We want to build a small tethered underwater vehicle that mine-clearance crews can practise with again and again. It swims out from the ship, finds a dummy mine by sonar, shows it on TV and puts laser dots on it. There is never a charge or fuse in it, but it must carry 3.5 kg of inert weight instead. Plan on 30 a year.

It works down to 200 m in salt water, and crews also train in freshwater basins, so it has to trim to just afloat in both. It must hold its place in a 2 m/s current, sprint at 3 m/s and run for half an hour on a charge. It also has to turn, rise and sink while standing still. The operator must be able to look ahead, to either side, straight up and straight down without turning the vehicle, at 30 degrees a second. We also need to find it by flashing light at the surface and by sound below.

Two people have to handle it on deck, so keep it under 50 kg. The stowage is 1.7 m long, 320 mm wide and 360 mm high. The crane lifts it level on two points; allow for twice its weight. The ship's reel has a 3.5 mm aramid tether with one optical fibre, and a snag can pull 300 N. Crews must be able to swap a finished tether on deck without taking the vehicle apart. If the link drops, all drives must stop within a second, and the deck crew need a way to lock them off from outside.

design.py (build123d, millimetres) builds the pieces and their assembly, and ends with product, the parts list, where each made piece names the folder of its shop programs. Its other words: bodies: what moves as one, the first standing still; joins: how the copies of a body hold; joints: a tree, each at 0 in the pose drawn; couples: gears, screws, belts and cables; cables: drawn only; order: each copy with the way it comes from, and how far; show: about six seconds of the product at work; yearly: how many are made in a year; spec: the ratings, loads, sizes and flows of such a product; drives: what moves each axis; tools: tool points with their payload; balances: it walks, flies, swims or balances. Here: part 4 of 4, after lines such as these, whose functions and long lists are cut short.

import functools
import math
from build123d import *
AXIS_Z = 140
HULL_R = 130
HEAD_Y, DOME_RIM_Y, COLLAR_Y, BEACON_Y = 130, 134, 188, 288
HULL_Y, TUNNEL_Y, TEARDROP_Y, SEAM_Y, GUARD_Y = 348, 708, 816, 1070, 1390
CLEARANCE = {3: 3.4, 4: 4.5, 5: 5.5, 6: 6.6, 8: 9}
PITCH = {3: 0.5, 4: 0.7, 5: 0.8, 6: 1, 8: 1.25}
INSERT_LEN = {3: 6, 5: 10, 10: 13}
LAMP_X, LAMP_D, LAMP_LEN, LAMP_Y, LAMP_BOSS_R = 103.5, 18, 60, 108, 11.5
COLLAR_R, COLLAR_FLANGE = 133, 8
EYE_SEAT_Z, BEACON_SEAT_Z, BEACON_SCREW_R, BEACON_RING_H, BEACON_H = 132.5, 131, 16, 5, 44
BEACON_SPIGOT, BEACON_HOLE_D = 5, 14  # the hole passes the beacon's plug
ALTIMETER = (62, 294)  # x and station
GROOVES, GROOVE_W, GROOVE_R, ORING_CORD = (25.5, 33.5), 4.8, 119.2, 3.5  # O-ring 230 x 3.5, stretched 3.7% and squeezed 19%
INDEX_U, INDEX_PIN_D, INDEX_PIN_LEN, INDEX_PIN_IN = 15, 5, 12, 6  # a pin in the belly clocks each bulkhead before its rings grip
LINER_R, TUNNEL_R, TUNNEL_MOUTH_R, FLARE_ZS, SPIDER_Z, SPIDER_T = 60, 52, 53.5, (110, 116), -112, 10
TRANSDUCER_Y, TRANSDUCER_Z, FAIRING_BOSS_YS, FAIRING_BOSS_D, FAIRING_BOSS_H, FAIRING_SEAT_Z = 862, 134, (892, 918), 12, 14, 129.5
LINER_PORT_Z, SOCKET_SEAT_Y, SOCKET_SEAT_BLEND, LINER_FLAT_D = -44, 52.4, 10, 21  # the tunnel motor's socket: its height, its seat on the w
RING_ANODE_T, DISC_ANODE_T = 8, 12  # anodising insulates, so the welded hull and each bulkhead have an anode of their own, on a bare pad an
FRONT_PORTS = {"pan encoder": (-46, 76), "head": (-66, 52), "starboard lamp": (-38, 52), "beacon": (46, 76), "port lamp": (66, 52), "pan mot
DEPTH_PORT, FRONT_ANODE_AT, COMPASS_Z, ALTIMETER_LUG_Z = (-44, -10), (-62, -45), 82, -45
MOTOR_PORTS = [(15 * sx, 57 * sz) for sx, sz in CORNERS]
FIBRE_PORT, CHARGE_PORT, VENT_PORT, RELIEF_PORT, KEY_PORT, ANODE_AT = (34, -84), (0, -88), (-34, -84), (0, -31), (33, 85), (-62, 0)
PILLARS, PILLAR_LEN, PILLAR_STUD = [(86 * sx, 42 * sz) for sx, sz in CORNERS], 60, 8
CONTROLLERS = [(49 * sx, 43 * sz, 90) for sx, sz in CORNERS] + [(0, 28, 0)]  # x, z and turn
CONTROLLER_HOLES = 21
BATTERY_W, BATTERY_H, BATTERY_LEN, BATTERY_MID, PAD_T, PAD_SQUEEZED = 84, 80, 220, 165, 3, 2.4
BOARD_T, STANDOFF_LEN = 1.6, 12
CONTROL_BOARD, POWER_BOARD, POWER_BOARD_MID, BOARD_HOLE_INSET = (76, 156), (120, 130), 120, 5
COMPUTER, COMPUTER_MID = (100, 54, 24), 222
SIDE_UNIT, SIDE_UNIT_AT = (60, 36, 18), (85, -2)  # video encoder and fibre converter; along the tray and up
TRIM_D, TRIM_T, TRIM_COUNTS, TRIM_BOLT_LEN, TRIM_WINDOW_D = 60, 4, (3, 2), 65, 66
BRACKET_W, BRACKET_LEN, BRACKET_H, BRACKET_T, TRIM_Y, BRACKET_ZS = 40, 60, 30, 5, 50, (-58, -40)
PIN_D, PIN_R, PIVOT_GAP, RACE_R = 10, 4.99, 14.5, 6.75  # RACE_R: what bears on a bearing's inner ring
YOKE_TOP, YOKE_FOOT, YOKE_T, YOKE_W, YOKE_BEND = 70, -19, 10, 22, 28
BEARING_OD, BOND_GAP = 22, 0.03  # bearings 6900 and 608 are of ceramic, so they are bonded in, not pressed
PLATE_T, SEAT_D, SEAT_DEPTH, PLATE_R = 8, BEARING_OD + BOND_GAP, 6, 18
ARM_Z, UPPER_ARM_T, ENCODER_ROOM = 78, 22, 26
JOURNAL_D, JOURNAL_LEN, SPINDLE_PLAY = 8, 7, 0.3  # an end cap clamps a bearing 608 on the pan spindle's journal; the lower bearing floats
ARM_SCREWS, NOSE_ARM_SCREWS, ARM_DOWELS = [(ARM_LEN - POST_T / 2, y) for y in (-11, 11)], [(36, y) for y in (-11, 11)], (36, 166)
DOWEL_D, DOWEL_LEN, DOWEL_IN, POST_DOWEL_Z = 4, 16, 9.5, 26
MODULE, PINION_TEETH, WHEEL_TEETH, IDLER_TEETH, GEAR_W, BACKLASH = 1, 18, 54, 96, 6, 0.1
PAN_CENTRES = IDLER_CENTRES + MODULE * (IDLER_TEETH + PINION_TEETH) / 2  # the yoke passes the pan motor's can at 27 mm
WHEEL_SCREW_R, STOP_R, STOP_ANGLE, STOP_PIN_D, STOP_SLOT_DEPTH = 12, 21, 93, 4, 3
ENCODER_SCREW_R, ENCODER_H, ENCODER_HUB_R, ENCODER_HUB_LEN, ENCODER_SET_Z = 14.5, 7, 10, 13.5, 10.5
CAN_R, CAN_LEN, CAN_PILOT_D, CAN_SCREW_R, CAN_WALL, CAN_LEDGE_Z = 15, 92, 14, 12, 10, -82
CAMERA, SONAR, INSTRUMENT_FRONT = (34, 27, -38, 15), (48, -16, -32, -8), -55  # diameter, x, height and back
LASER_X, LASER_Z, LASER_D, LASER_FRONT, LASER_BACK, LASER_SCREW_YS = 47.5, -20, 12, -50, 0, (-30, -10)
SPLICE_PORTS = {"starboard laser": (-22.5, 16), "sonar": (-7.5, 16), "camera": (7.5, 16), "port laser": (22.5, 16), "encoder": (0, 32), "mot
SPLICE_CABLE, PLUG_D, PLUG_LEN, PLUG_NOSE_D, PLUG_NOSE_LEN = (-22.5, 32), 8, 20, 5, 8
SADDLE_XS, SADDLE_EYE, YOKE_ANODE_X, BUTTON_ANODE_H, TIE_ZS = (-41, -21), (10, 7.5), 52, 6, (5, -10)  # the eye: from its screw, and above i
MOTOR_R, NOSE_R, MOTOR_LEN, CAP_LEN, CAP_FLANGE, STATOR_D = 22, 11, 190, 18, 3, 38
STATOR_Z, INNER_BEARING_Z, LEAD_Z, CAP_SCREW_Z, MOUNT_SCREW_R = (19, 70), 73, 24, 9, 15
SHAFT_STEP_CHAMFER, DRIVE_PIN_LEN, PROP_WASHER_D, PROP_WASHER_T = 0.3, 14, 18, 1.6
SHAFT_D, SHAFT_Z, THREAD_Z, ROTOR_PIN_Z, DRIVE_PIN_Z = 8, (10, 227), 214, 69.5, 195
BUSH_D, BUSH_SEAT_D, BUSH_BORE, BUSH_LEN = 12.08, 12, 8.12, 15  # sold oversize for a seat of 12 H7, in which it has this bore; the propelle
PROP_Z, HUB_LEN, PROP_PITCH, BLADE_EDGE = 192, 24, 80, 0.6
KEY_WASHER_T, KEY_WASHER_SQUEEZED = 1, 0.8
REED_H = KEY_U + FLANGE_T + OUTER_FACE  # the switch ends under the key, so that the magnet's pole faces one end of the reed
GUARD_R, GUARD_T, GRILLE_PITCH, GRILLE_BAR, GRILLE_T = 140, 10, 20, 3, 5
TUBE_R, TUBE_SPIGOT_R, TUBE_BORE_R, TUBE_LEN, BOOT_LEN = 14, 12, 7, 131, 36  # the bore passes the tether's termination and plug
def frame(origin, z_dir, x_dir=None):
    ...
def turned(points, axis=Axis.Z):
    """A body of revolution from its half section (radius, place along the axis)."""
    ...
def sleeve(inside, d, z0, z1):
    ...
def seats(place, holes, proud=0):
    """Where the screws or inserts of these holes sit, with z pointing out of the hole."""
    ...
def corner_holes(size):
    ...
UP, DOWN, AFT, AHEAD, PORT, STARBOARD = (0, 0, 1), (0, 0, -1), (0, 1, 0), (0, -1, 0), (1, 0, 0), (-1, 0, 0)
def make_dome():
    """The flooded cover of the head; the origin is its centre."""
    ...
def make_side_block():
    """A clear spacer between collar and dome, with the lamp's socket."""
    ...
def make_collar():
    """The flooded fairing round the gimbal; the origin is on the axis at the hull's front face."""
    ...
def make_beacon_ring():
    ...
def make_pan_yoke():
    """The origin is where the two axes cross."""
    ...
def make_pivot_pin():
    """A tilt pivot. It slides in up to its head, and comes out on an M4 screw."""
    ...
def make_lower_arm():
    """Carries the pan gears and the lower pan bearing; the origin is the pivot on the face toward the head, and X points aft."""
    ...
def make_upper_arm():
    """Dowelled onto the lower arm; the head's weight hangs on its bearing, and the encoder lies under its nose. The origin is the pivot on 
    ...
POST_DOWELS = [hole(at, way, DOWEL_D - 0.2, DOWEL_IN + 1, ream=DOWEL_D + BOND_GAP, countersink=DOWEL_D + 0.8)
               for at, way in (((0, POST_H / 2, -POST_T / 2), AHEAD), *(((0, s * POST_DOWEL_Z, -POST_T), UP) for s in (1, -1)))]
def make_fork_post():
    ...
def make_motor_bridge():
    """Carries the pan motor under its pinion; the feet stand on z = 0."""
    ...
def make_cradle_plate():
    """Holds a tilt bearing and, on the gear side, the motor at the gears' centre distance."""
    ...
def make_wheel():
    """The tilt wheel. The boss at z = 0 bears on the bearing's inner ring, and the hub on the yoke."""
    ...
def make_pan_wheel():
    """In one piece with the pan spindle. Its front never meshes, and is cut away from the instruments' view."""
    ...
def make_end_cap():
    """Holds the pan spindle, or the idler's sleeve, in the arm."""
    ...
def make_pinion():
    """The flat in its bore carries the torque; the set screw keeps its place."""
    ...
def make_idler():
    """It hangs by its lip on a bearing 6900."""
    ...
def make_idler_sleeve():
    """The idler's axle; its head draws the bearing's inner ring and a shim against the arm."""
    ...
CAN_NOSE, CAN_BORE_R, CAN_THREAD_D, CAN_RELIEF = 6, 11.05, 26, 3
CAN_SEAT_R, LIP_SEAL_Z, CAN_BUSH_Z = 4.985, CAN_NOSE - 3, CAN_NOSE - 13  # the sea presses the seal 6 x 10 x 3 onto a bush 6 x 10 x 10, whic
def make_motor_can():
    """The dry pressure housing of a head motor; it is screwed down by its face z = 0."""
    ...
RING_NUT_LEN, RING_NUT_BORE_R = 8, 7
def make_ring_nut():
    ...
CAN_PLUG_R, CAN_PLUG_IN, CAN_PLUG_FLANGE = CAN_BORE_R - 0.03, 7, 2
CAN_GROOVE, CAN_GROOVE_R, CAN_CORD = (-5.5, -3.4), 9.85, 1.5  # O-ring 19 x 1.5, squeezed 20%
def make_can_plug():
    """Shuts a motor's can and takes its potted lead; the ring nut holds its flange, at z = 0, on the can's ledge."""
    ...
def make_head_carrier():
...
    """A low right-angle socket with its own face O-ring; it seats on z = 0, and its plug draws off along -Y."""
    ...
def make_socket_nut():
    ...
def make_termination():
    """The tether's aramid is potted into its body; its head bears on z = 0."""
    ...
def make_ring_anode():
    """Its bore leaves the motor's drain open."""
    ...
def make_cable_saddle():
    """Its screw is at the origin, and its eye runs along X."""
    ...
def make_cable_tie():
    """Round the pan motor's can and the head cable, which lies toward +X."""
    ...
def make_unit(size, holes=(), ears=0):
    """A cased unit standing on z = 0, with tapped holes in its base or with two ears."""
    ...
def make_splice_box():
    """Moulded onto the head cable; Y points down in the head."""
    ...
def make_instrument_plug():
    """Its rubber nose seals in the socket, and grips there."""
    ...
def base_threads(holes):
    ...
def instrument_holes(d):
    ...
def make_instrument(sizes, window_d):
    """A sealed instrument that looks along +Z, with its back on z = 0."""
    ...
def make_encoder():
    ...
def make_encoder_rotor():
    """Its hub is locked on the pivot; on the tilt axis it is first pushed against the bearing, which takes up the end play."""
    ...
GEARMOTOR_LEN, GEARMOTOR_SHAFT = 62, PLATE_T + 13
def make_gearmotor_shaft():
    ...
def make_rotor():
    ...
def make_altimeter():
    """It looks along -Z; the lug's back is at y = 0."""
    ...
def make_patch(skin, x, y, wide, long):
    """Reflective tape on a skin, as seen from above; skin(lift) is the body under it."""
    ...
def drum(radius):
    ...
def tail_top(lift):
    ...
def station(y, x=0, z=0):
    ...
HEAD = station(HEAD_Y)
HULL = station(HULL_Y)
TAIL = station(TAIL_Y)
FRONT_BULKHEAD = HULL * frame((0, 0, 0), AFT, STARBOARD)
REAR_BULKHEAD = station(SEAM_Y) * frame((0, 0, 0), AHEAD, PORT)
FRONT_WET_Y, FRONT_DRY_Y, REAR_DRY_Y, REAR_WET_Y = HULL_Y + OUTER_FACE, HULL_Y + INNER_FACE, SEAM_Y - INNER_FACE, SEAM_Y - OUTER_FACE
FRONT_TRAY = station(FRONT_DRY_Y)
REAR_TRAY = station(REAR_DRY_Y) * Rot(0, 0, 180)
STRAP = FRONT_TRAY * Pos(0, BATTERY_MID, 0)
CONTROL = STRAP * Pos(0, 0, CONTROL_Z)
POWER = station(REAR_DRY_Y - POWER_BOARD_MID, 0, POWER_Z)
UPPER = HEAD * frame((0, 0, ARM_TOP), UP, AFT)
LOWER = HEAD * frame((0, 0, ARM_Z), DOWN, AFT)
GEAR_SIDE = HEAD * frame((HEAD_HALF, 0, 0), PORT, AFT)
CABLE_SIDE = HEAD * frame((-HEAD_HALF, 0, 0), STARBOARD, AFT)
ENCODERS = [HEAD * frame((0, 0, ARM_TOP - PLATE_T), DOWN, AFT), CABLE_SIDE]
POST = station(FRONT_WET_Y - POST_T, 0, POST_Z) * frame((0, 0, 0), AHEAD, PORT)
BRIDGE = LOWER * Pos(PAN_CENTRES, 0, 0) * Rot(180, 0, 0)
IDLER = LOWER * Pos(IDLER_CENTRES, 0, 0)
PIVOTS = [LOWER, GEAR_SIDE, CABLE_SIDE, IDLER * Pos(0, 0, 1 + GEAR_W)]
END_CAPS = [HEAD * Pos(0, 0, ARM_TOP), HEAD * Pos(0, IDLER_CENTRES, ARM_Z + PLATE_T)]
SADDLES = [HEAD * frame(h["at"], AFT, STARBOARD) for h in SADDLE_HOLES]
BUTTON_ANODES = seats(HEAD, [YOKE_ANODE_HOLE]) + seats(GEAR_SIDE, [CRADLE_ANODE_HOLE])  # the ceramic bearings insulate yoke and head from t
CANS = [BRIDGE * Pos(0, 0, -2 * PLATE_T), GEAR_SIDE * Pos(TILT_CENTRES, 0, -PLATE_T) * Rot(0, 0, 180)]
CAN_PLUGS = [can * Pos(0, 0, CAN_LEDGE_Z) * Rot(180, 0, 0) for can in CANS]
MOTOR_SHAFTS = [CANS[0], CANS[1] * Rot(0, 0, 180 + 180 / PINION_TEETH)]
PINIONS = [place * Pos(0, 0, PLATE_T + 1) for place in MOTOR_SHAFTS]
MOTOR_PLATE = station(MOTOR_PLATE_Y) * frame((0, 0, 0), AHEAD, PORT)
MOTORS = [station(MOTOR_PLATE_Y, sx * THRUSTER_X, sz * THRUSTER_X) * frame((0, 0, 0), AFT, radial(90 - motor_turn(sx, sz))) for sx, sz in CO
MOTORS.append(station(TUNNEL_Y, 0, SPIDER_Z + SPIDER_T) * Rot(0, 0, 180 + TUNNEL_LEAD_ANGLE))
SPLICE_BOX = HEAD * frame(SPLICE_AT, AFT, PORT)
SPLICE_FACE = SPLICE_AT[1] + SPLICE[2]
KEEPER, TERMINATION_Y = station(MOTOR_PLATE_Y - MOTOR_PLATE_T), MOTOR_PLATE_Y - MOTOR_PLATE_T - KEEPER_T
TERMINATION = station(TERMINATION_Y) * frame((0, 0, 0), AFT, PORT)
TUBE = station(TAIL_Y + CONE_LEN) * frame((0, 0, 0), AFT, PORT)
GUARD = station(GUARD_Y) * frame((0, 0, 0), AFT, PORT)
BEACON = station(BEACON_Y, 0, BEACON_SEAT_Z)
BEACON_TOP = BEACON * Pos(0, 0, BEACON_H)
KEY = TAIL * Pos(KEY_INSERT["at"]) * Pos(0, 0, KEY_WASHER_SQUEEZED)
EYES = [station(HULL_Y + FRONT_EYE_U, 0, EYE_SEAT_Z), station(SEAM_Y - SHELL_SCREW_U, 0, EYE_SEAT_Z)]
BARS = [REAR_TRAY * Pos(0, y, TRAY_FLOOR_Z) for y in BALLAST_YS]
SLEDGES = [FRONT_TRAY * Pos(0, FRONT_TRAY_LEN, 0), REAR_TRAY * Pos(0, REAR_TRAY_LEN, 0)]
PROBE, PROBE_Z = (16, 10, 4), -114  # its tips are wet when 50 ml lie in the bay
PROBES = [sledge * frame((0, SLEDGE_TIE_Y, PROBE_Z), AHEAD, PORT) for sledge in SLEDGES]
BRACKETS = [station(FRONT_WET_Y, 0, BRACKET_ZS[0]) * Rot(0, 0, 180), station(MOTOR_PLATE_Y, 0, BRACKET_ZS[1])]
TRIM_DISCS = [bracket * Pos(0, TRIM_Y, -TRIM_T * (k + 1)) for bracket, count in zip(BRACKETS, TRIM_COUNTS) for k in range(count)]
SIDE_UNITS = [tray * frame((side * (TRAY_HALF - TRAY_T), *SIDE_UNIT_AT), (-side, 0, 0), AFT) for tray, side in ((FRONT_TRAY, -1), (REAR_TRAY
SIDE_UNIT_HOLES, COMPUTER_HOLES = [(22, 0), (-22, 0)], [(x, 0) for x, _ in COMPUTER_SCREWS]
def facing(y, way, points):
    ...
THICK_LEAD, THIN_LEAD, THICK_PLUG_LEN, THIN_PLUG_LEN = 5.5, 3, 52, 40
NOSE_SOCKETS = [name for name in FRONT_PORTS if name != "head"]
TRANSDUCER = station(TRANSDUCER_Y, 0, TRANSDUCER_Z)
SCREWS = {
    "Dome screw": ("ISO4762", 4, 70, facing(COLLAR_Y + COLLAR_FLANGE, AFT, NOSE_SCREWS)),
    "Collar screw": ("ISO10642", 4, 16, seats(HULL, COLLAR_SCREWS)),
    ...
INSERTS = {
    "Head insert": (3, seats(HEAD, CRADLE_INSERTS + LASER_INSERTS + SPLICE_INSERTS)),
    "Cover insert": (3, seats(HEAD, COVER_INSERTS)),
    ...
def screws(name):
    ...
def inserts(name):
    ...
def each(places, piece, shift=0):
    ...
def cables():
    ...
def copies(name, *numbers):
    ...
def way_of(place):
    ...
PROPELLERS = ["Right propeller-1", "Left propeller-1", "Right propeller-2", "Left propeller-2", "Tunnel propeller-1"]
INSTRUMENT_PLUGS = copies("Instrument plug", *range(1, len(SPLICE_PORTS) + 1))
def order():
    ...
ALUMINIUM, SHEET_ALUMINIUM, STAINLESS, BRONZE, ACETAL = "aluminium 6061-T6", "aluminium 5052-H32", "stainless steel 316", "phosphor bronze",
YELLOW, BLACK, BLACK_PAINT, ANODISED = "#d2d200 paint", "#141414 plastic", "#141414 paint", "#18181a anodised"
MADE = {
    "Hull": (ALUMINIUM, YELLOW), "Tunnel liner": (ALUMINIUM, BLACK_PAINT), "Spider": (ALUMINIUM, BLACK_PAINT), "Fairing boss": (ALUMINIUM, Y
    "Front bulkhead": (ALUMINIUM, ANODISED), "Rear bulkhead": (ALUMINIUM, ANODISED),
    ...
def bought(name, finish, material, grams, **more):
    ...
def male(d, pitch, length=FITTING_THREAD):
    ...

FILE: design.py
def pieces():
    gearmotor, encoder = "geared DC motor 24 V 10 W, 22 mm, 200:1, 1.2 N m, 1.8 N m peak, 100 N axial", "potted absolute magnetic encoder 5 V, 14 bit, 10 mm hollow shaft"
    motor = "frameless brushless motor 24 V 150 W, 0.48 N m, 38 mm, potted for flooded running, with Hall sensors"
    tape = lambda size: bought(f"self-adhesive reflective tape {size}", "#a9c9cc plastic", "PET", 1)
    listed = {name: {"folder": name.lower().replace(" ", "_"), "material": material, "finish": finish} for name, (material, finish) in MADE.items()}
    listed["Tunnel propeller"] = {**listed["Right propeller"], "finish": BLACK}
    listed["Motor can"]["threads"] = [{"male": False, "d": CAN_THREAD_D, "pitch": 1, "from": [0, 0, -CAN_LEN], "to": [0, 0, CAN_LEDGE_Z - CAN_RELIEF]}]
    listed["Ring nut"]["threads"] = [{"male": True, "d": CAN_THREAD_D, "pitch": 1, "from": [0, 0, 0], "to": [0, 0, RING_NUT_LEN]}]
    listed.update({name: {"bought": f"{standard} M{size}x{length}", "material": STAINLESS, "finish": "stainless steel"} for name, (standard, size, length, _) in SCREWS.items()})
    listed["Hull screw"]["finish"], listed["Collar screw"]["finish"], listed["Teardrop screw"]["finish"] = YELLOW, "blackened steel", "blackened steel"
    listed.update({name: {"bought": f"INSERT M{size}x{INSERT_LEN[size]}", "material": STAINLESS, "finish": "stainless steel"} for name, (size, _) in INSERTS.items()})
    for name, standard in (("Fork dowel", f"ISO2338 {DOWEL_D}x{DOWEL_LEN}"), ("Propeller nut", "ISO7040 M6"),
                           ("Trim bolt", f"ISO4017 M6x{TRIM_BOLT_LEN}"), ("Trim nut", "ISO7040 M6"), ("Socket nut", "ISO4035 M12x1")):
        listed[name] = {"bought": standard, "material": STAINLESS, "finish": "stainless steel"}
    for ring in ("inner", "outer"):  # full ceramic: they run in sea water
        listed.update({f"{kind} bearing {ring}": {"bought": f"BEARING {number}", "material": "zirconia ceramic", "finish": "white plastic"} for kind, number in (("Pivot", 6900), ("Spindle", 608), ("Motor", 608))})
    listed.update({
        "Hull O-ring": bought(f"nitrile O-ring 230 x {ORING_CORD}", "black rubber", "rubber NBR", 9), "Can O-ring": bought(f"nitrile O-ring 19 x {CAN_CORD}", "black rubber", "rubber NBR", 0.2),
        "Standoff": {"bought": f"STANDOFF M3x{STANDOFF_LEN}"}, "Key magnet": {"bought": f"MAGNET {MAGNET_D}x{MAGNET_H}"},
        "Stop pin": bought(f"grooved pin ISO 8741 {STOP_PIN_D} x 10", "stainless steel", STAINLESS, 1),
        "Index pin": bought(f"grooved pin ISO 8741 {INDEX_PIN_D} x {INDEX_PIN_LEN}", "stainless steel", STAINLESS, 2), "Idler shim": bought("shim ring 10 x 13.5 x 1", "stainless steel", STAINLESS, 0.5),
        "Rotor pin": bought("spring pin ISO 8752 3 x 12", "stainless steel", STAINLESS, 0.4), "Drive pin": bought(f"spring pin ISO 8752 3 x {DRIVE_PIN_LEN}", "stainless steel", STAINLESS, 0.5),
        "Propeller washer": bought(f"large washer ISO 7093 6.4 x {PROP_WASHER_D} x {PROP_WASHER_T}", "stainless steel", STAINLESS, 2.8),
        "Tunnel weld": bought("TIG filler ER5356, as laid and dressed", YELLOW, "aluminium 5356", 53),
        "Pillar": bought(f"hexagon spacer M5 x {PILLAR_LEN}, male and female", "stainless steel", STAINLESS, 25,
                         threads=male(5, PITCH[5], PILLAR_STUD) + [{"male": False, "d": 5, "pitch": PITCH[5], "from": [0, 0, PILLAR_LEN], "to": [0, 0, PILLAR_LEN - 12]}]),
        "Nose socket": bought("keyed wet-mate bulkhead socket 3-pole 5 A, M10 x 1 with O-ring, and its plug", "black rubber", STAINLESS, 35, threads=male(10, 1)),
        "Head socket": bought("keyed wet-mate bulkhead socket 12-pole 3 A, M12 x 1 with O-ring, and its plug", "black rubber", STAINLESS, 55, threads=male(12, 1)),
        "Thruster socket": bought("keyed wet-mate bulkhead socket, 3 poles of 20 A and 5 for signals, M12 x 1 with O-ring, and its plug", "black rubber", STAINLESS, 55, threads=male(12, 1)),
        "Fibre socket": bought("keyed subsea single-fibre optical bulkhead socket, M10 x 1 with O-ring, and its plug", "stainless steel", STAINLESS, 45, threads=male(10, 1)),
        "Tether termination": bought("potted strength termination for 3.5 mm aramid cable, with a neck for a fork, 1,500 N", "stainless steel", STAINLESS, 35),
        "Tunnel socket": bought("keyed, water-blocked right-angle wet-mate bulkhead socket, 3 poles of 20 A and 5 for signals, M12 x 1 with O-ring, and its plug", "black rubber", STAINLESS, 50, threads=male(12, 1)),
        "Can penetrator": bought(f"potted, water-blocked cable penetrator M6 with O-ring for {THIN_LEAD} mm cable, 30 bar", "stainless steel", STAINLESS, 4, threads=male(6, 1, CAN_FITTING_LEN)),
        "Cable saddle": bought("screw-on cable saddle with its tie", BLACK, "PA6", 0.6), "Cable tie": bought("cable tie 3.6 x 140", BLACK, "PA6", 0.5),
        "Leak probe": bought("self-adhesive water probe with two electrodes", "white plastic", "ABS", 1),
        "Relief valve": bought("subsea pressure relief valve, opens at 0.35 bar, M10 x 1 with O-ring", "stainless steel", STAINLESS, 30, threads=male(10, 1)),
        "Transponder": bought("acoustic transponder 25 kHz 12 V, through-hull M10 x 1 with O-ring", "black rubber", "polyurethane", 60, threads=male(10, 1)),
        "Depth sensor": bought("pressure sensor 30 bar 5 V, G1/4 with O-ring", "stainless steel", STAINLESS, 60, threads=male(13.16, 1.337)),
        "Charging socket": bought("wet-mate bulkhead socket 2-pole 10 A, M10 x 1 with O-ring and cap", "black rubber", STAINLESS, 35, threads=male(10, 1)),
        "Vent plug": bought("vacuum test and vent plug M10 x 1 with O-ring", "stainless steel", STAINLESS, 22, threads=male(10, 1)),
        "Reed switch": bought("through-hull reed switch 50 V 0.5 A, M10 x 1 with O-ring", "stainless steel", STAINLESS, 22, threads=male(10, 1)),
        "Ring anode": bought(f"zinc ring anode {2 * MOTOR_R} x {RING_ANODE_T} with three holes", "zinc", "zinc", 78),
        "Anode": bought(f"zinc disc anode 36 x {DISC_ANODE_T}", "zinc", "zinc", 85), "Button anode": bought(f"zinc button anode 10 x {BUTTON_ANODE_H}", "zinc", "zinc", 3),
        "Altimeter": bought("echo sounder altimeter 500 kHz 12 V 1 W, 300 m", BLACK, ACETAL, 110),
        "Compass": bought("compass module with pitch and roll 5 V", "grey plastic", "ABS", 15),
        "Motor controller": bought("sensored brushless motor controller 24 V 20 A with current limit, reversing", "blue paint", ALUMINIUM, 25),
        "Battery": bought("lithium-ion battery 24 V 25 Ah 100 A with protection board and thermistor that stops the charge", "#2050a0 plastic", "PVC", 3200),
        "Computer": bought("cased control computer 5 V 7 W with Ethernet switch", "grey paint", ALUMINIUM, 190, threads=base_threads(COMPUTER_HOLES)),
        "Video encoder": bought("video encoder 12 V 2 W", "grey paint", ALUMINIUM, 60, threads=base_threads(SIDE_UNIT_HOLES)),
        "Fibre converter": bought("single-fibre Ethernet media converter 12 V 2 W", "grey paint", ALUMINIUM, 60, threads=base_threads(SIDE_UNIT_HOLES)),
        "Lamp": bought("potted LED lamp 24 V 6 W, 300 m", "#f4f8f8 plastic", ALUMINIUM, 35),
        "Beacon": bought("potted LED flasher 12 V 1 W, 300 m", "#cfe0c0 plastic", "PC", 32),
        "Lifting eye": bought(f"long-shank lifting eye bolt M8 x {EYE_SHANK}, 140 kg", "stainless steel", STAINLESS, 55, threads=male(8, 1.25, EYE_SHANK)),
        "Encoder": bought(encoder, BLACK, "epoxy", 11),
        "Encoder rotor": bought(encoder, "stainless steel", STAINLESS, 15, threads=[{"male": False, "d": 3, "pitch": 0.5, "from": [-ENCODER_HUB_R, 0, ENCODER_SET_Z], "to": [-PIN_D / 2, 0, ENCODER_SET_Z]}]),
        "Gearmotor": bought(gearmotor, "steel", "steel", 115), "Gearmotor shaft": bought(gearmotor, "stainless steel", STAINLESS, 9),
        "Lip seal": bought("rotary pressure lip seal 6 x 10 x 3, 30 bar", "black rubber", "rubber NBR", 0.3), "Can bush": bought("sintered bronze bush 6 x 10 x 10", "bronze", "sintered bronze", 3.5),
        "Key washer": bought(f"rubber washer 8 x 16 x {KEY_WASHER_T}", "black rubber", "rubber EPDM", 0.2),
        "Camera": bought("sealed TV camera 12 V 2 W, 300 m", "#3c5a50 paint", ALUMINIUM, 120, threads=base_threads(instrument_holes(CAMERA[0]))),
        "Sonar": bought("sealed imaging sonar 12 V 5 W, 300 m", "black rubber", "polyurethane", 170, threads=base_threads(instrument_holes(SONAR[0]))),
        "Laser": bought("sealed red laser pointer 5 V 5 mW, 300 m", "stainless steel", STAINLESS, 25),
        "Splice box": bought("moulded subsea distribution block 60 x 32 with six keyed wet-mate sockets of 3 A, on a 12-core lead", BLACK, "epoxy", 50),
        "Instrument plug": bought(f"keyed wet-mate plug {PLUG_D} mm, 4-pole 3 A, moulded onto its unit's lead", "black rubber", "rubber CR", 2),
        "Stator": bought(motor, "dark green plastic", "epoxy", 215), "Rotor": bought(motor, "stainless steel", STAINLESS, 85),
        "Nose bush": bought("polymer plain bearing 8 x 12 x 15, bore D11 when pressed into H7", "beige plastic", "PTFE", 2),
        "Cross patch": tape("72 x 24"), "Side patch": tape("28 x 64"), "Collar patch": tape("76 x 28"), "Cone patch": tape("70 x 15"), "Key patch": tape("11 x 36"), "Vent patch": tape("38 x 14"),
    })
    return listed


def all_of(name):
    return copies(name, *range(1, len({**SCREWS, **INSERTS}[name][-1]) + 1))


THRUSTERS = ["upper port propeller", "upper starboard propeller", "lower starboard propeller", "lower port propeller", "vertical propeller"]


def bodies():
    head = (["Head carrier-1", "Head cover-1", "Camera-1", "Sonar-1", "Splice box-1", "Encoder-2", "Stop pin-2", "Motor can-2", "Gearmotor-2", "Can bush-2", "Lip seal-2", "Can plug-2", "Can O-ring-2", "Can penetrator-2", "Ring nut-2",
             "Button anode-2", "Button anode screw-2"]
            + copies("Cradle plate", 1, 2) + copies("Laser", 1, 2) + INSTRUMENT_PLUGS + copies("Pivot bearing outer", 2, 3) + copies("Can screw", 3, 4) + copies("Encoder screw", 3, 4)
            + [c for name in ("Cradle screw", "Cover screw", "Instrument screw", "Laser clamp screw", "Splice screw", "Head insert", "Cover insert") for c in all_of(name)])
    yoke = (["Pan yoke-1", "Pan wheel-1", "Wheel-1", "Spindle bearing inner-1", "End cap-1", "End cap screw-1", "Button anode-1", "Button anode screw-1"]
            + copies("Pivot pin", 1, 2) + copies("Pivot bearing inner", 1, 2, 3) + copies("Encoder rotor", 1, 2) + copies("Cable saddle", 1, 2)
            + [c for name in ("Pin set screw", "Encoder set screw", "Pan wheel screw", "Tilt wheel screw", "Saddle screw") for c in all_of(name)])
    pinions = {name: [f"{piece}-{n}" for piece in ("Pinion", "Gearmotor shaft", "Pinion set screw")] for n, name in ((1, "pan pinion"), (2, "tilt pinion"))}
    rotors = {name: [PROPELLERS[n - 1], *copies("Motor bearing inner", 2 * n - 1, 2 * n), *(f"{piece}-{n}" for piece in ("Propeller shaft", "Rotor", "Rotor pin", "Drive pin", "Hub sleeve", "Propeller washer", "Propeller nut"))]
              for n, name in enumerate(THRUSTERS, 1)}
    return {"hull": ["Hull-1"], "pan yoke": yoke, "head": head, "idler": ["Idler-1", "Pivot bearing outer-4"], **pinions, **rotors}


def joins():
    listed = [["Tunnel liner-1", "Hull-1", "weld"], ["Spider-1", "Tunnel liner-1", "weld"], ["Fairing boss-1", "Hull-1", "weld"], ["Fairing boss-2", "Hull-1", "weld"],  # TIG
              ["Port boss-1", "Hull-1", "weld"], ["Index pin-1", "Front bulkhead-1", "press"], ["Index pin-2", "Rear bulkhead-1", "press"],
              ["Key magnet-1", "Key-1", "glue"], ["Stop pin-1", "Lower arm-1", "press"], ["Stop pin-2", "Cradle plate-1", "press"],
              ["Battery pad-1", "Battery-1", "glue"], ["Spindle bearing outer-1", "Upper arm-1", "glue"],
              ["Boot-1", "Tether tube-1", "press"]]  # rubber that holds by its own spring
    listed += [[f"Pivot bearing outer-{n}", seat, "glue"] for n, seat in enumerate(("Lower arm-1", "Cradle plate-1", "Cradle plate-2", "Idler-1"), 1)]  # their pins slide in them
    for n in (1, 2):
        listed += [[f"Lamp-{n}", f"Side block-{n}", "glue"], [f"Gearmotor-{n}", f"Motor can-{n}", "glue"], *[[f"{name}-{n}", f"Motor can-{n}", "press"] for name in ("Can bush", "Lip seal")],
                   [f"Leak probe-{n}", f"Sledge-{n}", "glue"], [f"Cable tie-{n}", "Motor can-1", "tie"], *[[f"Tunnel weld-{n}", wall, "weld"] for wall in ("Hull-1", "Tunnel liner-1")]]
    listed += [[plug, "Splice box-1", "press"] for plug in INSTRUMENT_PLUGS] + [[propeller, f"Hub sleeve-{n}", "glue"] for n, propeller in enumerate(PROPELLERS, 1)]
    for n in range(1, 6):  # one ring of each motor bearing is bonded and the other slides, so cap and rotor draw out
        listed += [[f"Stator-{n}", f"Motor housing-{n}", "glue"], [f"Nose bush-{n}", f"Motor housing-{n}", "press"], [f"Rotor pin-{n}", f"Propeller shaft-{n}", "press"], [f"Drive pin-{n}", f"Propeller shaft-{n}", "press"],
                   [f"Motor bearing inner-{2 * n - 1}", f"Propeller shaft-{n}", "glue"], [f"Motor bearing outer-{2 * n}", f"Motor housing-{n}", "glue"]]
    listed += [[f"Fork dowel-{n}", "Fork post-1" if n <= len(POST_DOWELS) else "Lower arm-1", "glue"] for n in range(1, 6)]
    listed += [[copy, f"Sledge-{1 + k // len(SLEDGE_INSERTS)}", "press"] for k, copy in enumerate(all_of("Sledge insert"))]
    listed += [[f"Standoff-{n}", "Battery strap-1" if n < 5 else "Rear tray-1", "press"] for n in range(1, 9)]
    for name, host in (("Head insert", "Head carrier-1"), ("Cover insert", "Head cover-1"), ("Guard insert", "Tail-1"), ("Key insert", "Tail-1")):
        listed += [[copy, host, "press"] for copy in all_of(name)]  # they are knurled and set with heat
    listed += [[copy, "Hull-1", "glue"] for copy in copies("Cross patch", 1, 2) + copies("Side patch", 1, 2, 3)]
    return listed + [["Collar patch-1", "Collar-1", "glue"]] + [[f"{name} patch-1", "Tail-1", "glue"] for name in ("Cone", "Key", "Vent")]


def hinge(name, on, moves, place, axis=None, **more):
    return {"name": name, "type": "hinge", "on": on, "moves": moves, "at": [round(v, 3) for v in place.position], "axis": list(axis or way_of(place)), **more}


def spin(*turns):
    return {name: 360 * n for name, n in zip(THRUSTERS, turns)}


if __name__ == "__main__":
    right_propeller, left_propeller = make_right_propeller(), make_left_propeller()
    assembly = Compound(children=[
        HULL * make_hull(),  # Hull-1
        station(TUNNEL_Y) * make_tunnel_liner(),  # Tunnel liner-1
        *each([station(TUNNEL_Y) * mouth for mouth in TUNNEL_MOUTHS], make_tunnel_weld()),  # Tunnel weld
        MOTORS[4] * make_spider(),  # Spider-1
        *each([station(y, 0, FAIRING_SEAT_Z) for y in FAIRING_BOSS_YS], make_fairing_boss()),  # Fairing boss
        station(TEARDROP_Y) * make_teardrop(),  # Teardrop-1
        TRANSDUCER * make_port_boss(),  # Port boss-1
        TRANSDUCER * make_fitting(10, 20, 28, 28),  # Transponder-1
        FRONT_BULKHEAD * make_front_bulkhead(),  # Front bulkhead-1
        REAR_BULKHEAD * make_rear_bulkhead(),  # Rear bulkhead-1
        *each([end * Pos(0, 0, u) for end in (FRONT_BULKHEAD, REAR_BULKHEAD) for u in GROOVES], make_o_ring(GROOVE_R, ORING_CORD), GROOVE_W / 2),  # Hull O-ring
        *each([seats(end, [INDEX_HOLE])[0] for end in (FRONT_BULKHEAD, REAR_BULKHEAD)], dowel(INDEX_PIN_D, INDEX_PIN_LEN), -INDEX_PIN_IN),  # Index pin
        *each(facing(TUNNEL_Y + SOCKET_SEAT_Y, AHEAD, [(0, LINER_PORT_Z)]), make_tunnel_socket()),  # Tunnel socket
        *each(facing(TUNNEL_Y + LINER_PORT_Y, AFT, [(0, LINER_PORT_Z)]), make_socket_nut()),  # Socket nut
        *each(facing(FRONT_WET_Y, AHEAD, [FRONT_PORTS["head"]]), make_fitting(12, 18, 15.5, THICK_PLUG_LEN)),  # Head socket
        *each(facing(REAR_WET_Y, AFT, MOTOR_PORTS), make_fitting(12, 18, 15, THICK_PLUG_LEN)),  # Thruster socket
        *each(facing(REAR_WET_Y, AFT, [FIBRE_PORT]), make_fitting(10, 16, 12, THIN_PLUG_LEN)),  # Fibre socket
        *each(facing(FRONT_WET_Y, AHEAD, [FRONT_PORTS[name] for name in NOSE_SOCKETS]), make_fitting(10, 16, 13, THIN_PLUG_LEN)),  # Nose socket
        *each(facing(REAR_WET_Y, AFT, PILLARS), make_pillar()),  # Pillar
        *each(facing(FRONT_DRY_Y, AFT, [DEPTH_PORT]), make_fitting(13.16, 22, 20, 28)),  # Depth sensor
        *each(facing(REAR_WET_Y, AFT, [CHARGE_PORT]), make_fitting(10, 16, 15, 24)),  # Charging socket
        *each(facing(REAR_WET_Y, AFT, [VENT_PORT]), make_fitting(10, 16, 12, 14)),  # Vent plug
        *each(facing(REAR_WET_Y, AFT, [RELIEF_PORT]), make_fitting(10, 16, 14, 22)),  # Relief valve
        *each(facing(REAR_WET_Y, AFT, [KEY_PORT]), make_fitting(10, 14, 13, REED_H)),  # Reed switch
        *each(facing(REAR_WET_Y, AFT, [ANODE_AT]) + facing(FRONT_WET_Y, AHEAD, [FRONT_ANODE_AT]), sleeve(CLEARANCE[5], 36, 0, DISC_ANODE_T)),  # Anode
        MOTORS[4] * Pos(0, 0, -SPIDER_T) * make_ring_anode(),  # Ring anode-1
        station(FRONT_WET_Y, ALTIMETER[0], ALTIMETER_LUG_Z) * make_altimeter(),  # Altimeter-1
        *each(facing(FRONT_DRY_Y, AFT, [(0, COMPASS_Z)]), make_unit((32, 20, 12), ears=CONTROLLER_HOLES)),  # Compass
        *each([station(REAR_DRY_Y, x, z) * frame((0, 0, 0), AHEAD, PORT) * Rot(0, 0, turn) for x, z, turn in CONTROLLERS], make_unit((34, 22, 12), ears=CONTROLLER_HOLES)),  # Motor controller
        FRONT_TRAY * make_front_tray(),  # Front tray-1
        REAR_TRAY * make_rear_tray(),  # Rear tray-1
        *each(BARS, make_ballast_bar()),  # Ballast bar
        *each(SLEDGES, make_sledge()),  # Sledge
        *each(PROBES, make_unit(PROBE)),  # Leak probe
        *each(BRACKETS, make_trim_bracket()),  # Trim bracket
        *each([bracket * Pos(TRIM_THREAD["at"]) for bracket in BRACKETS], make_trim_bolt()),  # Trim bolt
        *each(TRIM_DISCS, make_trim_disc()),  # Trim disc
        *each([bracket * frame((0, TRIM_Y, -TRIM_T * count), DOWN) for bracket, count in zip(BRACKETS, TRIM_COUNTS)], make_lock_nut()),  # Trim nut
        STRAP * Pos(0, 0, FLOOR_TOP) * make_unit((BATTERY_W, BATTERY_LEN, BATTERY_H)),  # Battery-1
        STRAP * Pos(0, 0, FLOOR_TOP + BATTERY_H) * make_battery_pad(),  # Battery pad-1
        STRAP * make_battery_strap(),  # Battery strap-1
        *each([CONTROL * Pos(x, y) for x, y in corner_holes(CONTROL_BOARD)] + [POWER * Pos(x, y) for x, y in POWER_BOARD_HOLES], sleeve(3, 4.2, 0, STANDOFF_LEN), -STANDOFF_LEN),  # Standoff
        CONTROL * make_control_board(),  # Control board-1
        POWER * make_power_board(),  # Power board-1
        REAR_TRAY * Pos(0, COMPUTER_MID, FLOOR_TOP) * make_unit(COMPUTER, COMPUTER_HOLES),  # Computer-1
        SIDE_UNITS[0] * make_unit(SIDE_UNIT, SIDE_UNIT_HOLES),  # Video encoder-1
        SIDE_UNITS[1] * make_unit(SIDE_UNIT, SIDE_UNIT_HOLES),  # Fibre converter-1

        HEAD * make_dome(),  # Dome-1
        *each([station(COLLAR_Y) * frame((0, 0, 0), AFT, side) for side in (PORT, STARBOARD)], make_side_block()),  # Side block
        *each(facing(LAMP_Y + LAMP_LEN, AHEAD, [(LAMP_X, 0), (-LAMP_X, 0)]), turned([(0, 0), (LAMP_D / 2, 0), (LAMP_D / 2, LAMP_LEN - 4), (0, LAMP_LEN, -12.2)])),  # Lamp
        HULL * make_collar(),  # Collar-1
        BEACON * turned([(0, -BEACON_SPIGOT), (BEACON_HOLE_D / 2 - 0.1, -BEACON_SPIGOT), (BEACON_HOLE_D / 2 - 0.1, 0), (13, 0), (13, BEACON_H + 1), (8.8, BEACON_H + 1), (8.8, BEACON_H + 5), (5.8, BEACON_H + 8, -3), (0, BEACON_H + 8)]),  # Beacon-1
        BEACON_TOP * make_beacon_ring(),  # Beacon ring-1
        *each(EYES, make_eye_bolt()),  # Lifting eye
        EYES[0] * make_front_eye_spacer(),  # Front eye spacer-1
        EYES[1] * make_rear_eye_spacer(),  # Rear eye spacer-1
        POST * make_fork_post(),  # Fork post-1
        *each([POST * frame(h["at"], h["along"]) for h in POST_DOWELS] + [UPPER * Pos(x, 0, -UPPER_ARM_T) for x in ARM_DOWELS], dowel(DOWEL_D, DOWEL_LEN), DOWEL_IN - DOWEL_LEN),  # Fork dowel
        UPPER * make_upper_arm(),  # Upper arm-1
        LOWER * make_lower_arm(),  # Lower arm-1
        BRIDGE * make_motor_bridge(),  # Motor bridge-1
        IDLER * Rot(0, 0, 180 / IDLER_TEETH) * make_idler(),  # Idler-1
        IDLER * make_idler_sleeve(),  # Idler sleeve-1
        IDLER * sleeve(PIN_D, 2 * RACE_R, 0, 1),  # Idler shim-1
        *each(END_CAPS, make_end_cap()),  # End cap
        HEAD * make_pan_yoke(),  # Pan yoke-1
        LOWER * make_pan_wheel(),  # Pan wheel-1
        GEAR_SIDE * make_wheel(),  # Wheel-1
        *each([GEAR_SIDE, CABLE_SIDE], make_pivot_pin(), PIVOT_GAP + YOKE_T),  # Pivot pin
        *each(SADDLES, make_cable_saddle()),  # Cable saddle
        *each([HEAD * frame((0, PAN_CENTRES, z), UP, AHEAD) for z in TIE_ZS], make_cable_tie()),  # Cable tie
        *each(BUTTON_ANODES, sleeve(CLEARANCE[3], 10, 0, BUTTON_ANODE_H)),  # Button anode
        *each([place * Pos(STOP_R, 0, 0) for place in (LOWER, GEAR_SIDE)], dowel(STOP_PIN_D, 10), -6.5),  # Stop pin
        *each(PIVOTS, sleeve(PIN_D, 13.8, 0, SEAT_DEPTH), -SEAT_DEPTH),  # Pivot bearing inner
        *each(PIVOTS, sleeve(14, BEARING_OD, 0, SEAT_DEPTH), -SEAT_DEPTH),  # Pivot bearing outer
        *each([UPPER], sleeve(JOURNAL_D, 12.5, 0, JOURNAL_LEN), -JOURNAL_LEN),  # Spindle bearing inner
        *each([UPPER], sleeve(12.7, BEARING_OD, 0, JOURNAL_LEN), -JOURNAL_LEN),  # Spindle bearing outer
        *each(ENCODERS, make_encoder()),  # Encoder
        *each(ENCODERS, make_encoder_rotor()),  # Encoder rotor
        *each(CANS, make_motor_can()),  # Motor can
        *each(CANS, turned([(0, -GEARMOTOR_LEN), (11, -GEARMOTOR_LEN), (11, 0), (3.02, 0), (3.02, -8), (0, -8)]), -CAN_WALL),  # Gearmotor
        *each(MOTOR_SHAFTS, make_gearmotor_shaft()),  # Gearmotor shaft
        *each(CANS, sleeve(6.04, 10, CAN_BUSH_Z, LIP_SEAL_Z)),  # Can bush
        *each(CANS, sleeve(5.8, 10.2, LIP_SEAL_Z, CAN_NOSE)),  # Lip seal
        *each(CAN_PLUGS, make_can_plug()),  # Can plug
        *each(CAN_PLUGS, make_o_ring(CAN_GROOVE_R, CAN_CORD), sum(CAN_GROOVE) / 2),  # Can O-ring
        *each(CAN_PLUGS, make_fitting(6, 9, 7, CAN_FITTING_LEN, THIN_LEAD, CAN_FITTING_LEN), CAN_PLUG_FLANGE),  # Can penetrator
        *each(CAN_PLUGS, make_ring_nut(), CAN_PLUG_FLANGE),  # Ring nut
        *each(PINIONS, make_pinion()),  # Pinion
        HEAD * make_head_carrier(),  # Head carrier-1
        HEAD * make_head_cover(),  # Head cover-1
        *each([GEAR_SIDE, CABLE_SIDE], make_cradle_plate()),  # Cradle plate
        *each(facing(HEAD_Y + CAMERA[3], AHEAD, [CAMERA[1:3]]), make_instrument(CAMERA, 24)),  # Camera
        *each(facing(HEAD_Y + SONAR[3], AHEAD, [SONAR[1:3]]), make_instrument(SONAR, 42)),  # Sonar
        *each(facing(HEAD_Y + LASER_BACK, AHEAD, [(LASER_X, LASER_Z), (-LASER_X, LASER_Z)]), dowel(LASER_D, LASER_BACK - LASER_FRONT)),  # Laser
        SPLICE_BOX * make_splice_box(),  # Splice box-1
        *each(facing(HEAD_Y + SPLICE_FACE, AFT, SPLICE_PORTS.values()), make_instrument_plug()),  # Instrument plug
        *each(MOTORS, make_motor_housing()),  # Motor housing
        *each(MOTORS, make_motor_cap()),  # Motor cap
        *each(MOTORS, sleeve(21, STATOR_D, *STATOR_Z)),  # Stator
        *each(MOTORS, make_rotor()),  # Rotor
        *each(MOTORS, make_propeller_shaft()),  # Propeller shaft
        *each([motor * Pos(0, 0, z) for motor in MOTORS for z in (CAP_SEAT_Z, INNER_BEARING_Z)], sleeve(SHAFT_D, 12.5, 0, MOTOR_BEARING_W)),  # Motor bearing inner
        *each([motor * Pos(0, 0, z) for motor in MOTORS for z in (CAP_SEAT_Z, INNER_BEARING_Z)], sleeve(12.7, BEARING_OD, 0, MOTOR_BEARING_W)),  # Motor bearing outer
        *each(MOTORS, sleeve(BUSH_BORE, BUSH_D, MOTOR_LEN - BUSH_LEN, MOTOR_LEN)),  # Nose bush
        *each([motor * frame((-6, 0, ROTOR_PIN_Z), PORT) for motor in MOTORS], dowel(3, 12)),  # Rotor pin
        *each([motor * frame((-DRIVE_PIN_LEN / 2, 0, DRIVE_PIN_Z), PORT) for motor in MOTORS], dowel(3, DRIVE_PIN_LEN)),  # Drive pin
        *each(MOTORS, make_hub_sleeve(), PROP_Z),  # Hub sleeve
        *each(MOTORS[0:4:2], right_propeller, PROP_Z),  # Right propeller
        *each(MOTORS[1:4:2], left_propeller, PROP_Z),  # Left propeller
        *each(MOTORS[4:], right_propeller, PROP_Z),  # Tunnel propeller
        *each(MOTORS, sleeve(6.4, PROP_WASHER_D, 0, PROP_WASHER_T), PROP_Z + HUB_LEN),  # Propeller washer
        *each(MOTORS, make_lock_nut(), PROP_Z + HUB_LEN + PROP_WASHER_T),  # Propeller nut
        TAIL * make_tail(),  # Tail-1
        MOTOR_PLATE * make_motor_plate(),  # Motor plate-1
        TERMINATION * make_termination(),  # Tether termination-1
        KEEPER * make_tether_keeper(),  # Tether keeper-1
        TUBE * make_tether_tube(),  # Tether tube-1
        TUBE * Pos(0, 0, TUBE_LEN) * make_boot(),  # Boot-1
        GUARD * make_guard(),  # Guard-1
        KEY * make_key(),  # Key-1
        KEY * Pos(0, 0, -KEY_LEN) * dowel(MAGNET_D, MAGNET_H, 0.15),  # Key magnet-1
        KEY * sleeve(8, 16, -KEY_WASHER_SQUEEZED, KEY_WASHER_T - KEY_WASHER_SQUEEZED),  # Key washer-1
        *each([station(782), station(1052)], make_patch(drum(HULL_R), 0, 0, 72, 24)),  # Cross patch
        *each([station(y) * Rot(0, a, 0) for y, a in ((844, -33), (944, -33), (840, 32))], make_patch(drum(HULL_R), 0, 0, 28, 64)),  # Side patch
        station(388) * make_patch(drum(COLLAR_R), 0, 0, 76, 28),  # Collar patch-1
        TAIL * make_patch(tail_top, 0, 189, 70, 15),  # Cone patch-1
        TAIL * make_patch(tail_top, 32, 64, 11, 36),  # Key patch-1
        TAIL * make_patch(tail_top, -32, 53.5, 38, 14),  # Vent patch-1
        *screws("Dome screw"),  # Dome screw
        *screws("Collar screw"),  # Collar screw
        *screws("Beacon screw"),  # Beacon screw
        *screws("Pin set screw"),  # Pin set screw
        *screws("Pan wheel screw"),  # Pan wheel screw
        *screws("Tilt wheel screw"),  # Tilt wheel screw
        *screws("Arm screw"),  # Arm screw
        *screws("Post screw"),  # Post screw
        *screws("Bridge screw"),  # Bridge screw
        *screws("Arm nose screw"),  # Arm nose screw
        *screws("End cap screw"),  # End cap screw
        *screws("Saddle screw"),  # Saddle screw
        *screws("Button anode screw"),  # Button anode screw
        *screws("Can screw"),  # Can screw
        *screws("Pinion set screw"),  # Pinion set screw
        *screws("Encoder screw"),  # Encoder screw
        *screws("Encoder set screw"),  # Encoder set screw
        *screws("Cradle screw"),  # Cradle screw
        *screws("Cover screw"),  # Cover screw
        *screws("Instrument screw"),  # Instrument screw
        *screws("Laser clamp screw"),  # Laser clamp screw
        *screws("Splice screw"),  # Splice screw
        *screws("Altimeter screw"),  # Altimeter screw
        *screws("Compass screw"),  # Compass screw
        *screws("Hull screw"),  # Hull screw
        *screws("Teardrop screw"),  # Teardrop screw
        *screws("Tray screw"),  # Tray screw
        *screws("Ballast screw"),  # Ballast screw
        *screws("Board screw"),  # Board screw
        *screws("Unit screw"),  # Unit screw
        *screws("Controller screw"),  # Controller screw
        *screws("Anode screw"),  # Anode screw
        *screws("Ring anode screw"),  # Ring anode screw
        *screws("Keeper screw"),  # Keeper screw
        *screws("Cap screw"),  # Cap screw
        *screws("Motor screw"),  # Motor screw
        *screws("Spider screw"),  # Spider screw
        *screws("Sledge screw"),  # Sledge screw
        *screws("Bracket screw"),  # Bracket screw
        *screws("Tube screw"),  # Tube screw
        *screws("Plate screw"),  # Plate screw
        *screws("Tail screw"),  # Tail screw
        *screws("Guard screw"),  # Guard screw
        *inserts("Head insert"),  # Head insert
        *inserts("Cover insert"),  # Cover insert
        *inserts("Sledge insert"),  # Sledge insert
        *inserts("Guard insert"),  # Guard insert
        *inserts("Key insert"),  # Key insert
    ])

product = {
    "name": "Mine-identification underwater vehicle, practice version",
    "yearly": 30,
    "pieces": pieces(),
    "bodies": bodies(),
    "joins": joins(),
    "joints": [hinge("pan", "hull", "pan yoke", HEAD, UP, range=[-90, 90]), hinge("tilt", "pan yoke", "head", HEAD, PORT, range=[-90, 90]),
               hinge("idler", "hull", "idler", IDLER, UP), hinge("pan pinion", "hull", "pan pinion", PINIONS[0], UP), hinge("tilt pinion", "head", "tilt pinion", PINIONS[1], PORT),
               *[hinge(name, "hull", name, motor * Pos(0, 0, PROP_Z)) for name, motor in zip(THRUSTERS, MOTORS)]],
    "couples": [{"follows": "idler", "drive": "pan", "ratio": -WHEEL_TEETH / IDLER_TEETH, "between": ["Idler-1", "Pan wheel-1"]},
                {"follows": "pan pinion", "drive": "idler", "ratio": -IDLER_TEETH / PINION_TEETH, "between": ["Pinion-1", "Idler-1"]},
                {"follows": "tilt pinion", "drive": "tilt", "ratio": WHEEL_TEETH / PINION_TEETH, "between": ["Pinion-2", "Wheel-1"]}],
    # The head's bridges hold their motors to 0.64 A. Pins stop pan and tilt 3.5 degrees past their ranges.
    # A stern propeller takes its rated torque at 3,000 rpm and 3 m/s. Hovering, it takes it at 2,100 rpm and gives 42 N, or 70 N at the peak, to which its controller holds it.
    "drives": [*[{"joint": name, "by": [f"Gearmotor-{n}", f"Gearmotor shaft-{n}"], "rated": 3, "peak": 4.5, "speed": 30} for n, name in ((1, "pan"), (2, "tilt"))],
               *[{"joint": name, "by": [f"Stator-{n}", f"Rotor-{n}"], "rated": 0.48 if n < 5 else 0.32, "peak": 0.8, "speed": 18000} for n, name in enumerate(THRUSTERS, 1)]],
    "tools": [{"on": "Camera-1", "at": [CAMERA[1], HEAD_Y + INSTRUMENT_FRONT, AXIS_Z + CAMERA[2]], "payload_kg": 0}],  # it looks and carries nothing
    "balances": True,  # it swims; ashore it lies in a cradle
    # Rails. The thrusters give 703 W at their shafts; at 80%, with 55 W for the rest, the battery gives 935 W or 39 A. With all drives at their peak and the pack down to 21 V it gives 79 A.
    #   24 V, 80 A fuse: battery (100 A) -> two 10 mm2 wires past the tunnel -> XT90 on the power board. The charging socket joins behind it, by a 5 A fuse and a diode that keeps its pins dead.
    #   24 V drive, 37 A, 76 A peak: 90 A contactor with precharge on the power board -> five 15 A fuses and 23 A outlets -> red 1.5 mm2 leads with a signal core, 7.9 A each and 15 A peak
    #       -> motor controllers -> black 5.5 mm leads (three phases of 1.5 mm2 and five Hall cores) on both sides of five 20 A sockets -> stators.
    #   24 V head, 1.3 A, 3 A fuse: the same contactor -> nose lead -> the control board's two motor bridges -> pan lead and head cable -> gearmotors.
    #   24 V aft, 1 A, 5 A fuse: main switch on the power board, closed by the key's reed switch -> the aft converters and the contactor's coil. No wet lead hangs on it.
    #   24 V nose, 1.2 A, 3 A fuse: the same switch -> nose lead -> control board -> its converters, and a high-side switch -> a fast 0.5 A fuse for each lamp of 0.25 A.
    #   12 V and 5 V, 2 A each, aft: converters on the power board -> fibre converter, transponder, computer, watchdog and the aft leak probe.
    #   12 V, 2 A, forward: converter on the control board -> camera, sonar, altimeter, beacon, video encoder and microcontroller.
    #   5 V, 2 A, forward: converter on the control board -> both encoders, lasers, compass, depth sensor, hull air sensor and the forward leak probe.
    #       Each 12 V and 5 V feed into the flooded nose has a self-resetting fuse of its own.
    # Depth: a 16-bit converter on the control board reads the sensor and the sensor's supply, 14 mm a count; their ratio is the depth.
    # Signals: fibre -> fibre converter -> computer -> blue loom past the tunnel -> control board. Camera, sonar, lasers, tilt motor and tilt encoder plug into the splice box, and share the head cable.
    # Stop: the contactor feeds all seven drives. A watchdog chip holds it in only while the computer passes on the console's beat, so a console stop, a lost link or a hung computer drops it
    #   within a second. The computer reads the drive rail back: it closes the contactor once the rail is charged, and sees a welded contact. Without the key, main switch and contactor are open.
    # Leak: either probe sounds the console's alarm and has the vehicle drive to the surface.
    "cables": cables(),
    "order": order(),
    "show": [{"move": spin(4, -4, 4, -4, 0), "seconds": 1.2, "steady": True},
             {"move": {"pan": -80, **spin(6, -7, 7, -6, 2)}, "seconds": 1.2},
             {"light": True, "seconds": 0.3},
             {"move": {"pan": 80, "tilt": -30, **spin(9, -9, 9, -9, 4)}, "seconds": 1.5},
             {"move": {"pan": 0, "tilt": 90, **spin(10, -10, 10, -10, 7)}, "seconds": 1.2},
             {"move": {"tilt": 0, **spin(12, -12, 12, -12, 8)}, "seconds": 1}],
    "spec": {"size": [2 * GUARD_R, 1530, None], "grams": 45000, "volts": 24, "watts": 935, "run_hours": 0.5, "ip": 68,
             "loads": [*[{"on": eye, "newtons": 450, "way": list(UP)} for eye in copies("Lifting eye", 1, 2)],  # hoisted at twice its weight
                       {"on": "Tether termination-1", "newtons": 300, "way": list(AFT)},  # a snagged tether against full thrust
                       *[{"on": propeller, "newtons": 60, "way": list(AHEAD)} for propeller in PROPELLERS[:4]],
                       {"in": "Tunnel liner-1", "bar": 20}]},  # at 200 m; the same pressure acts on hull and bulkheads from outside
}
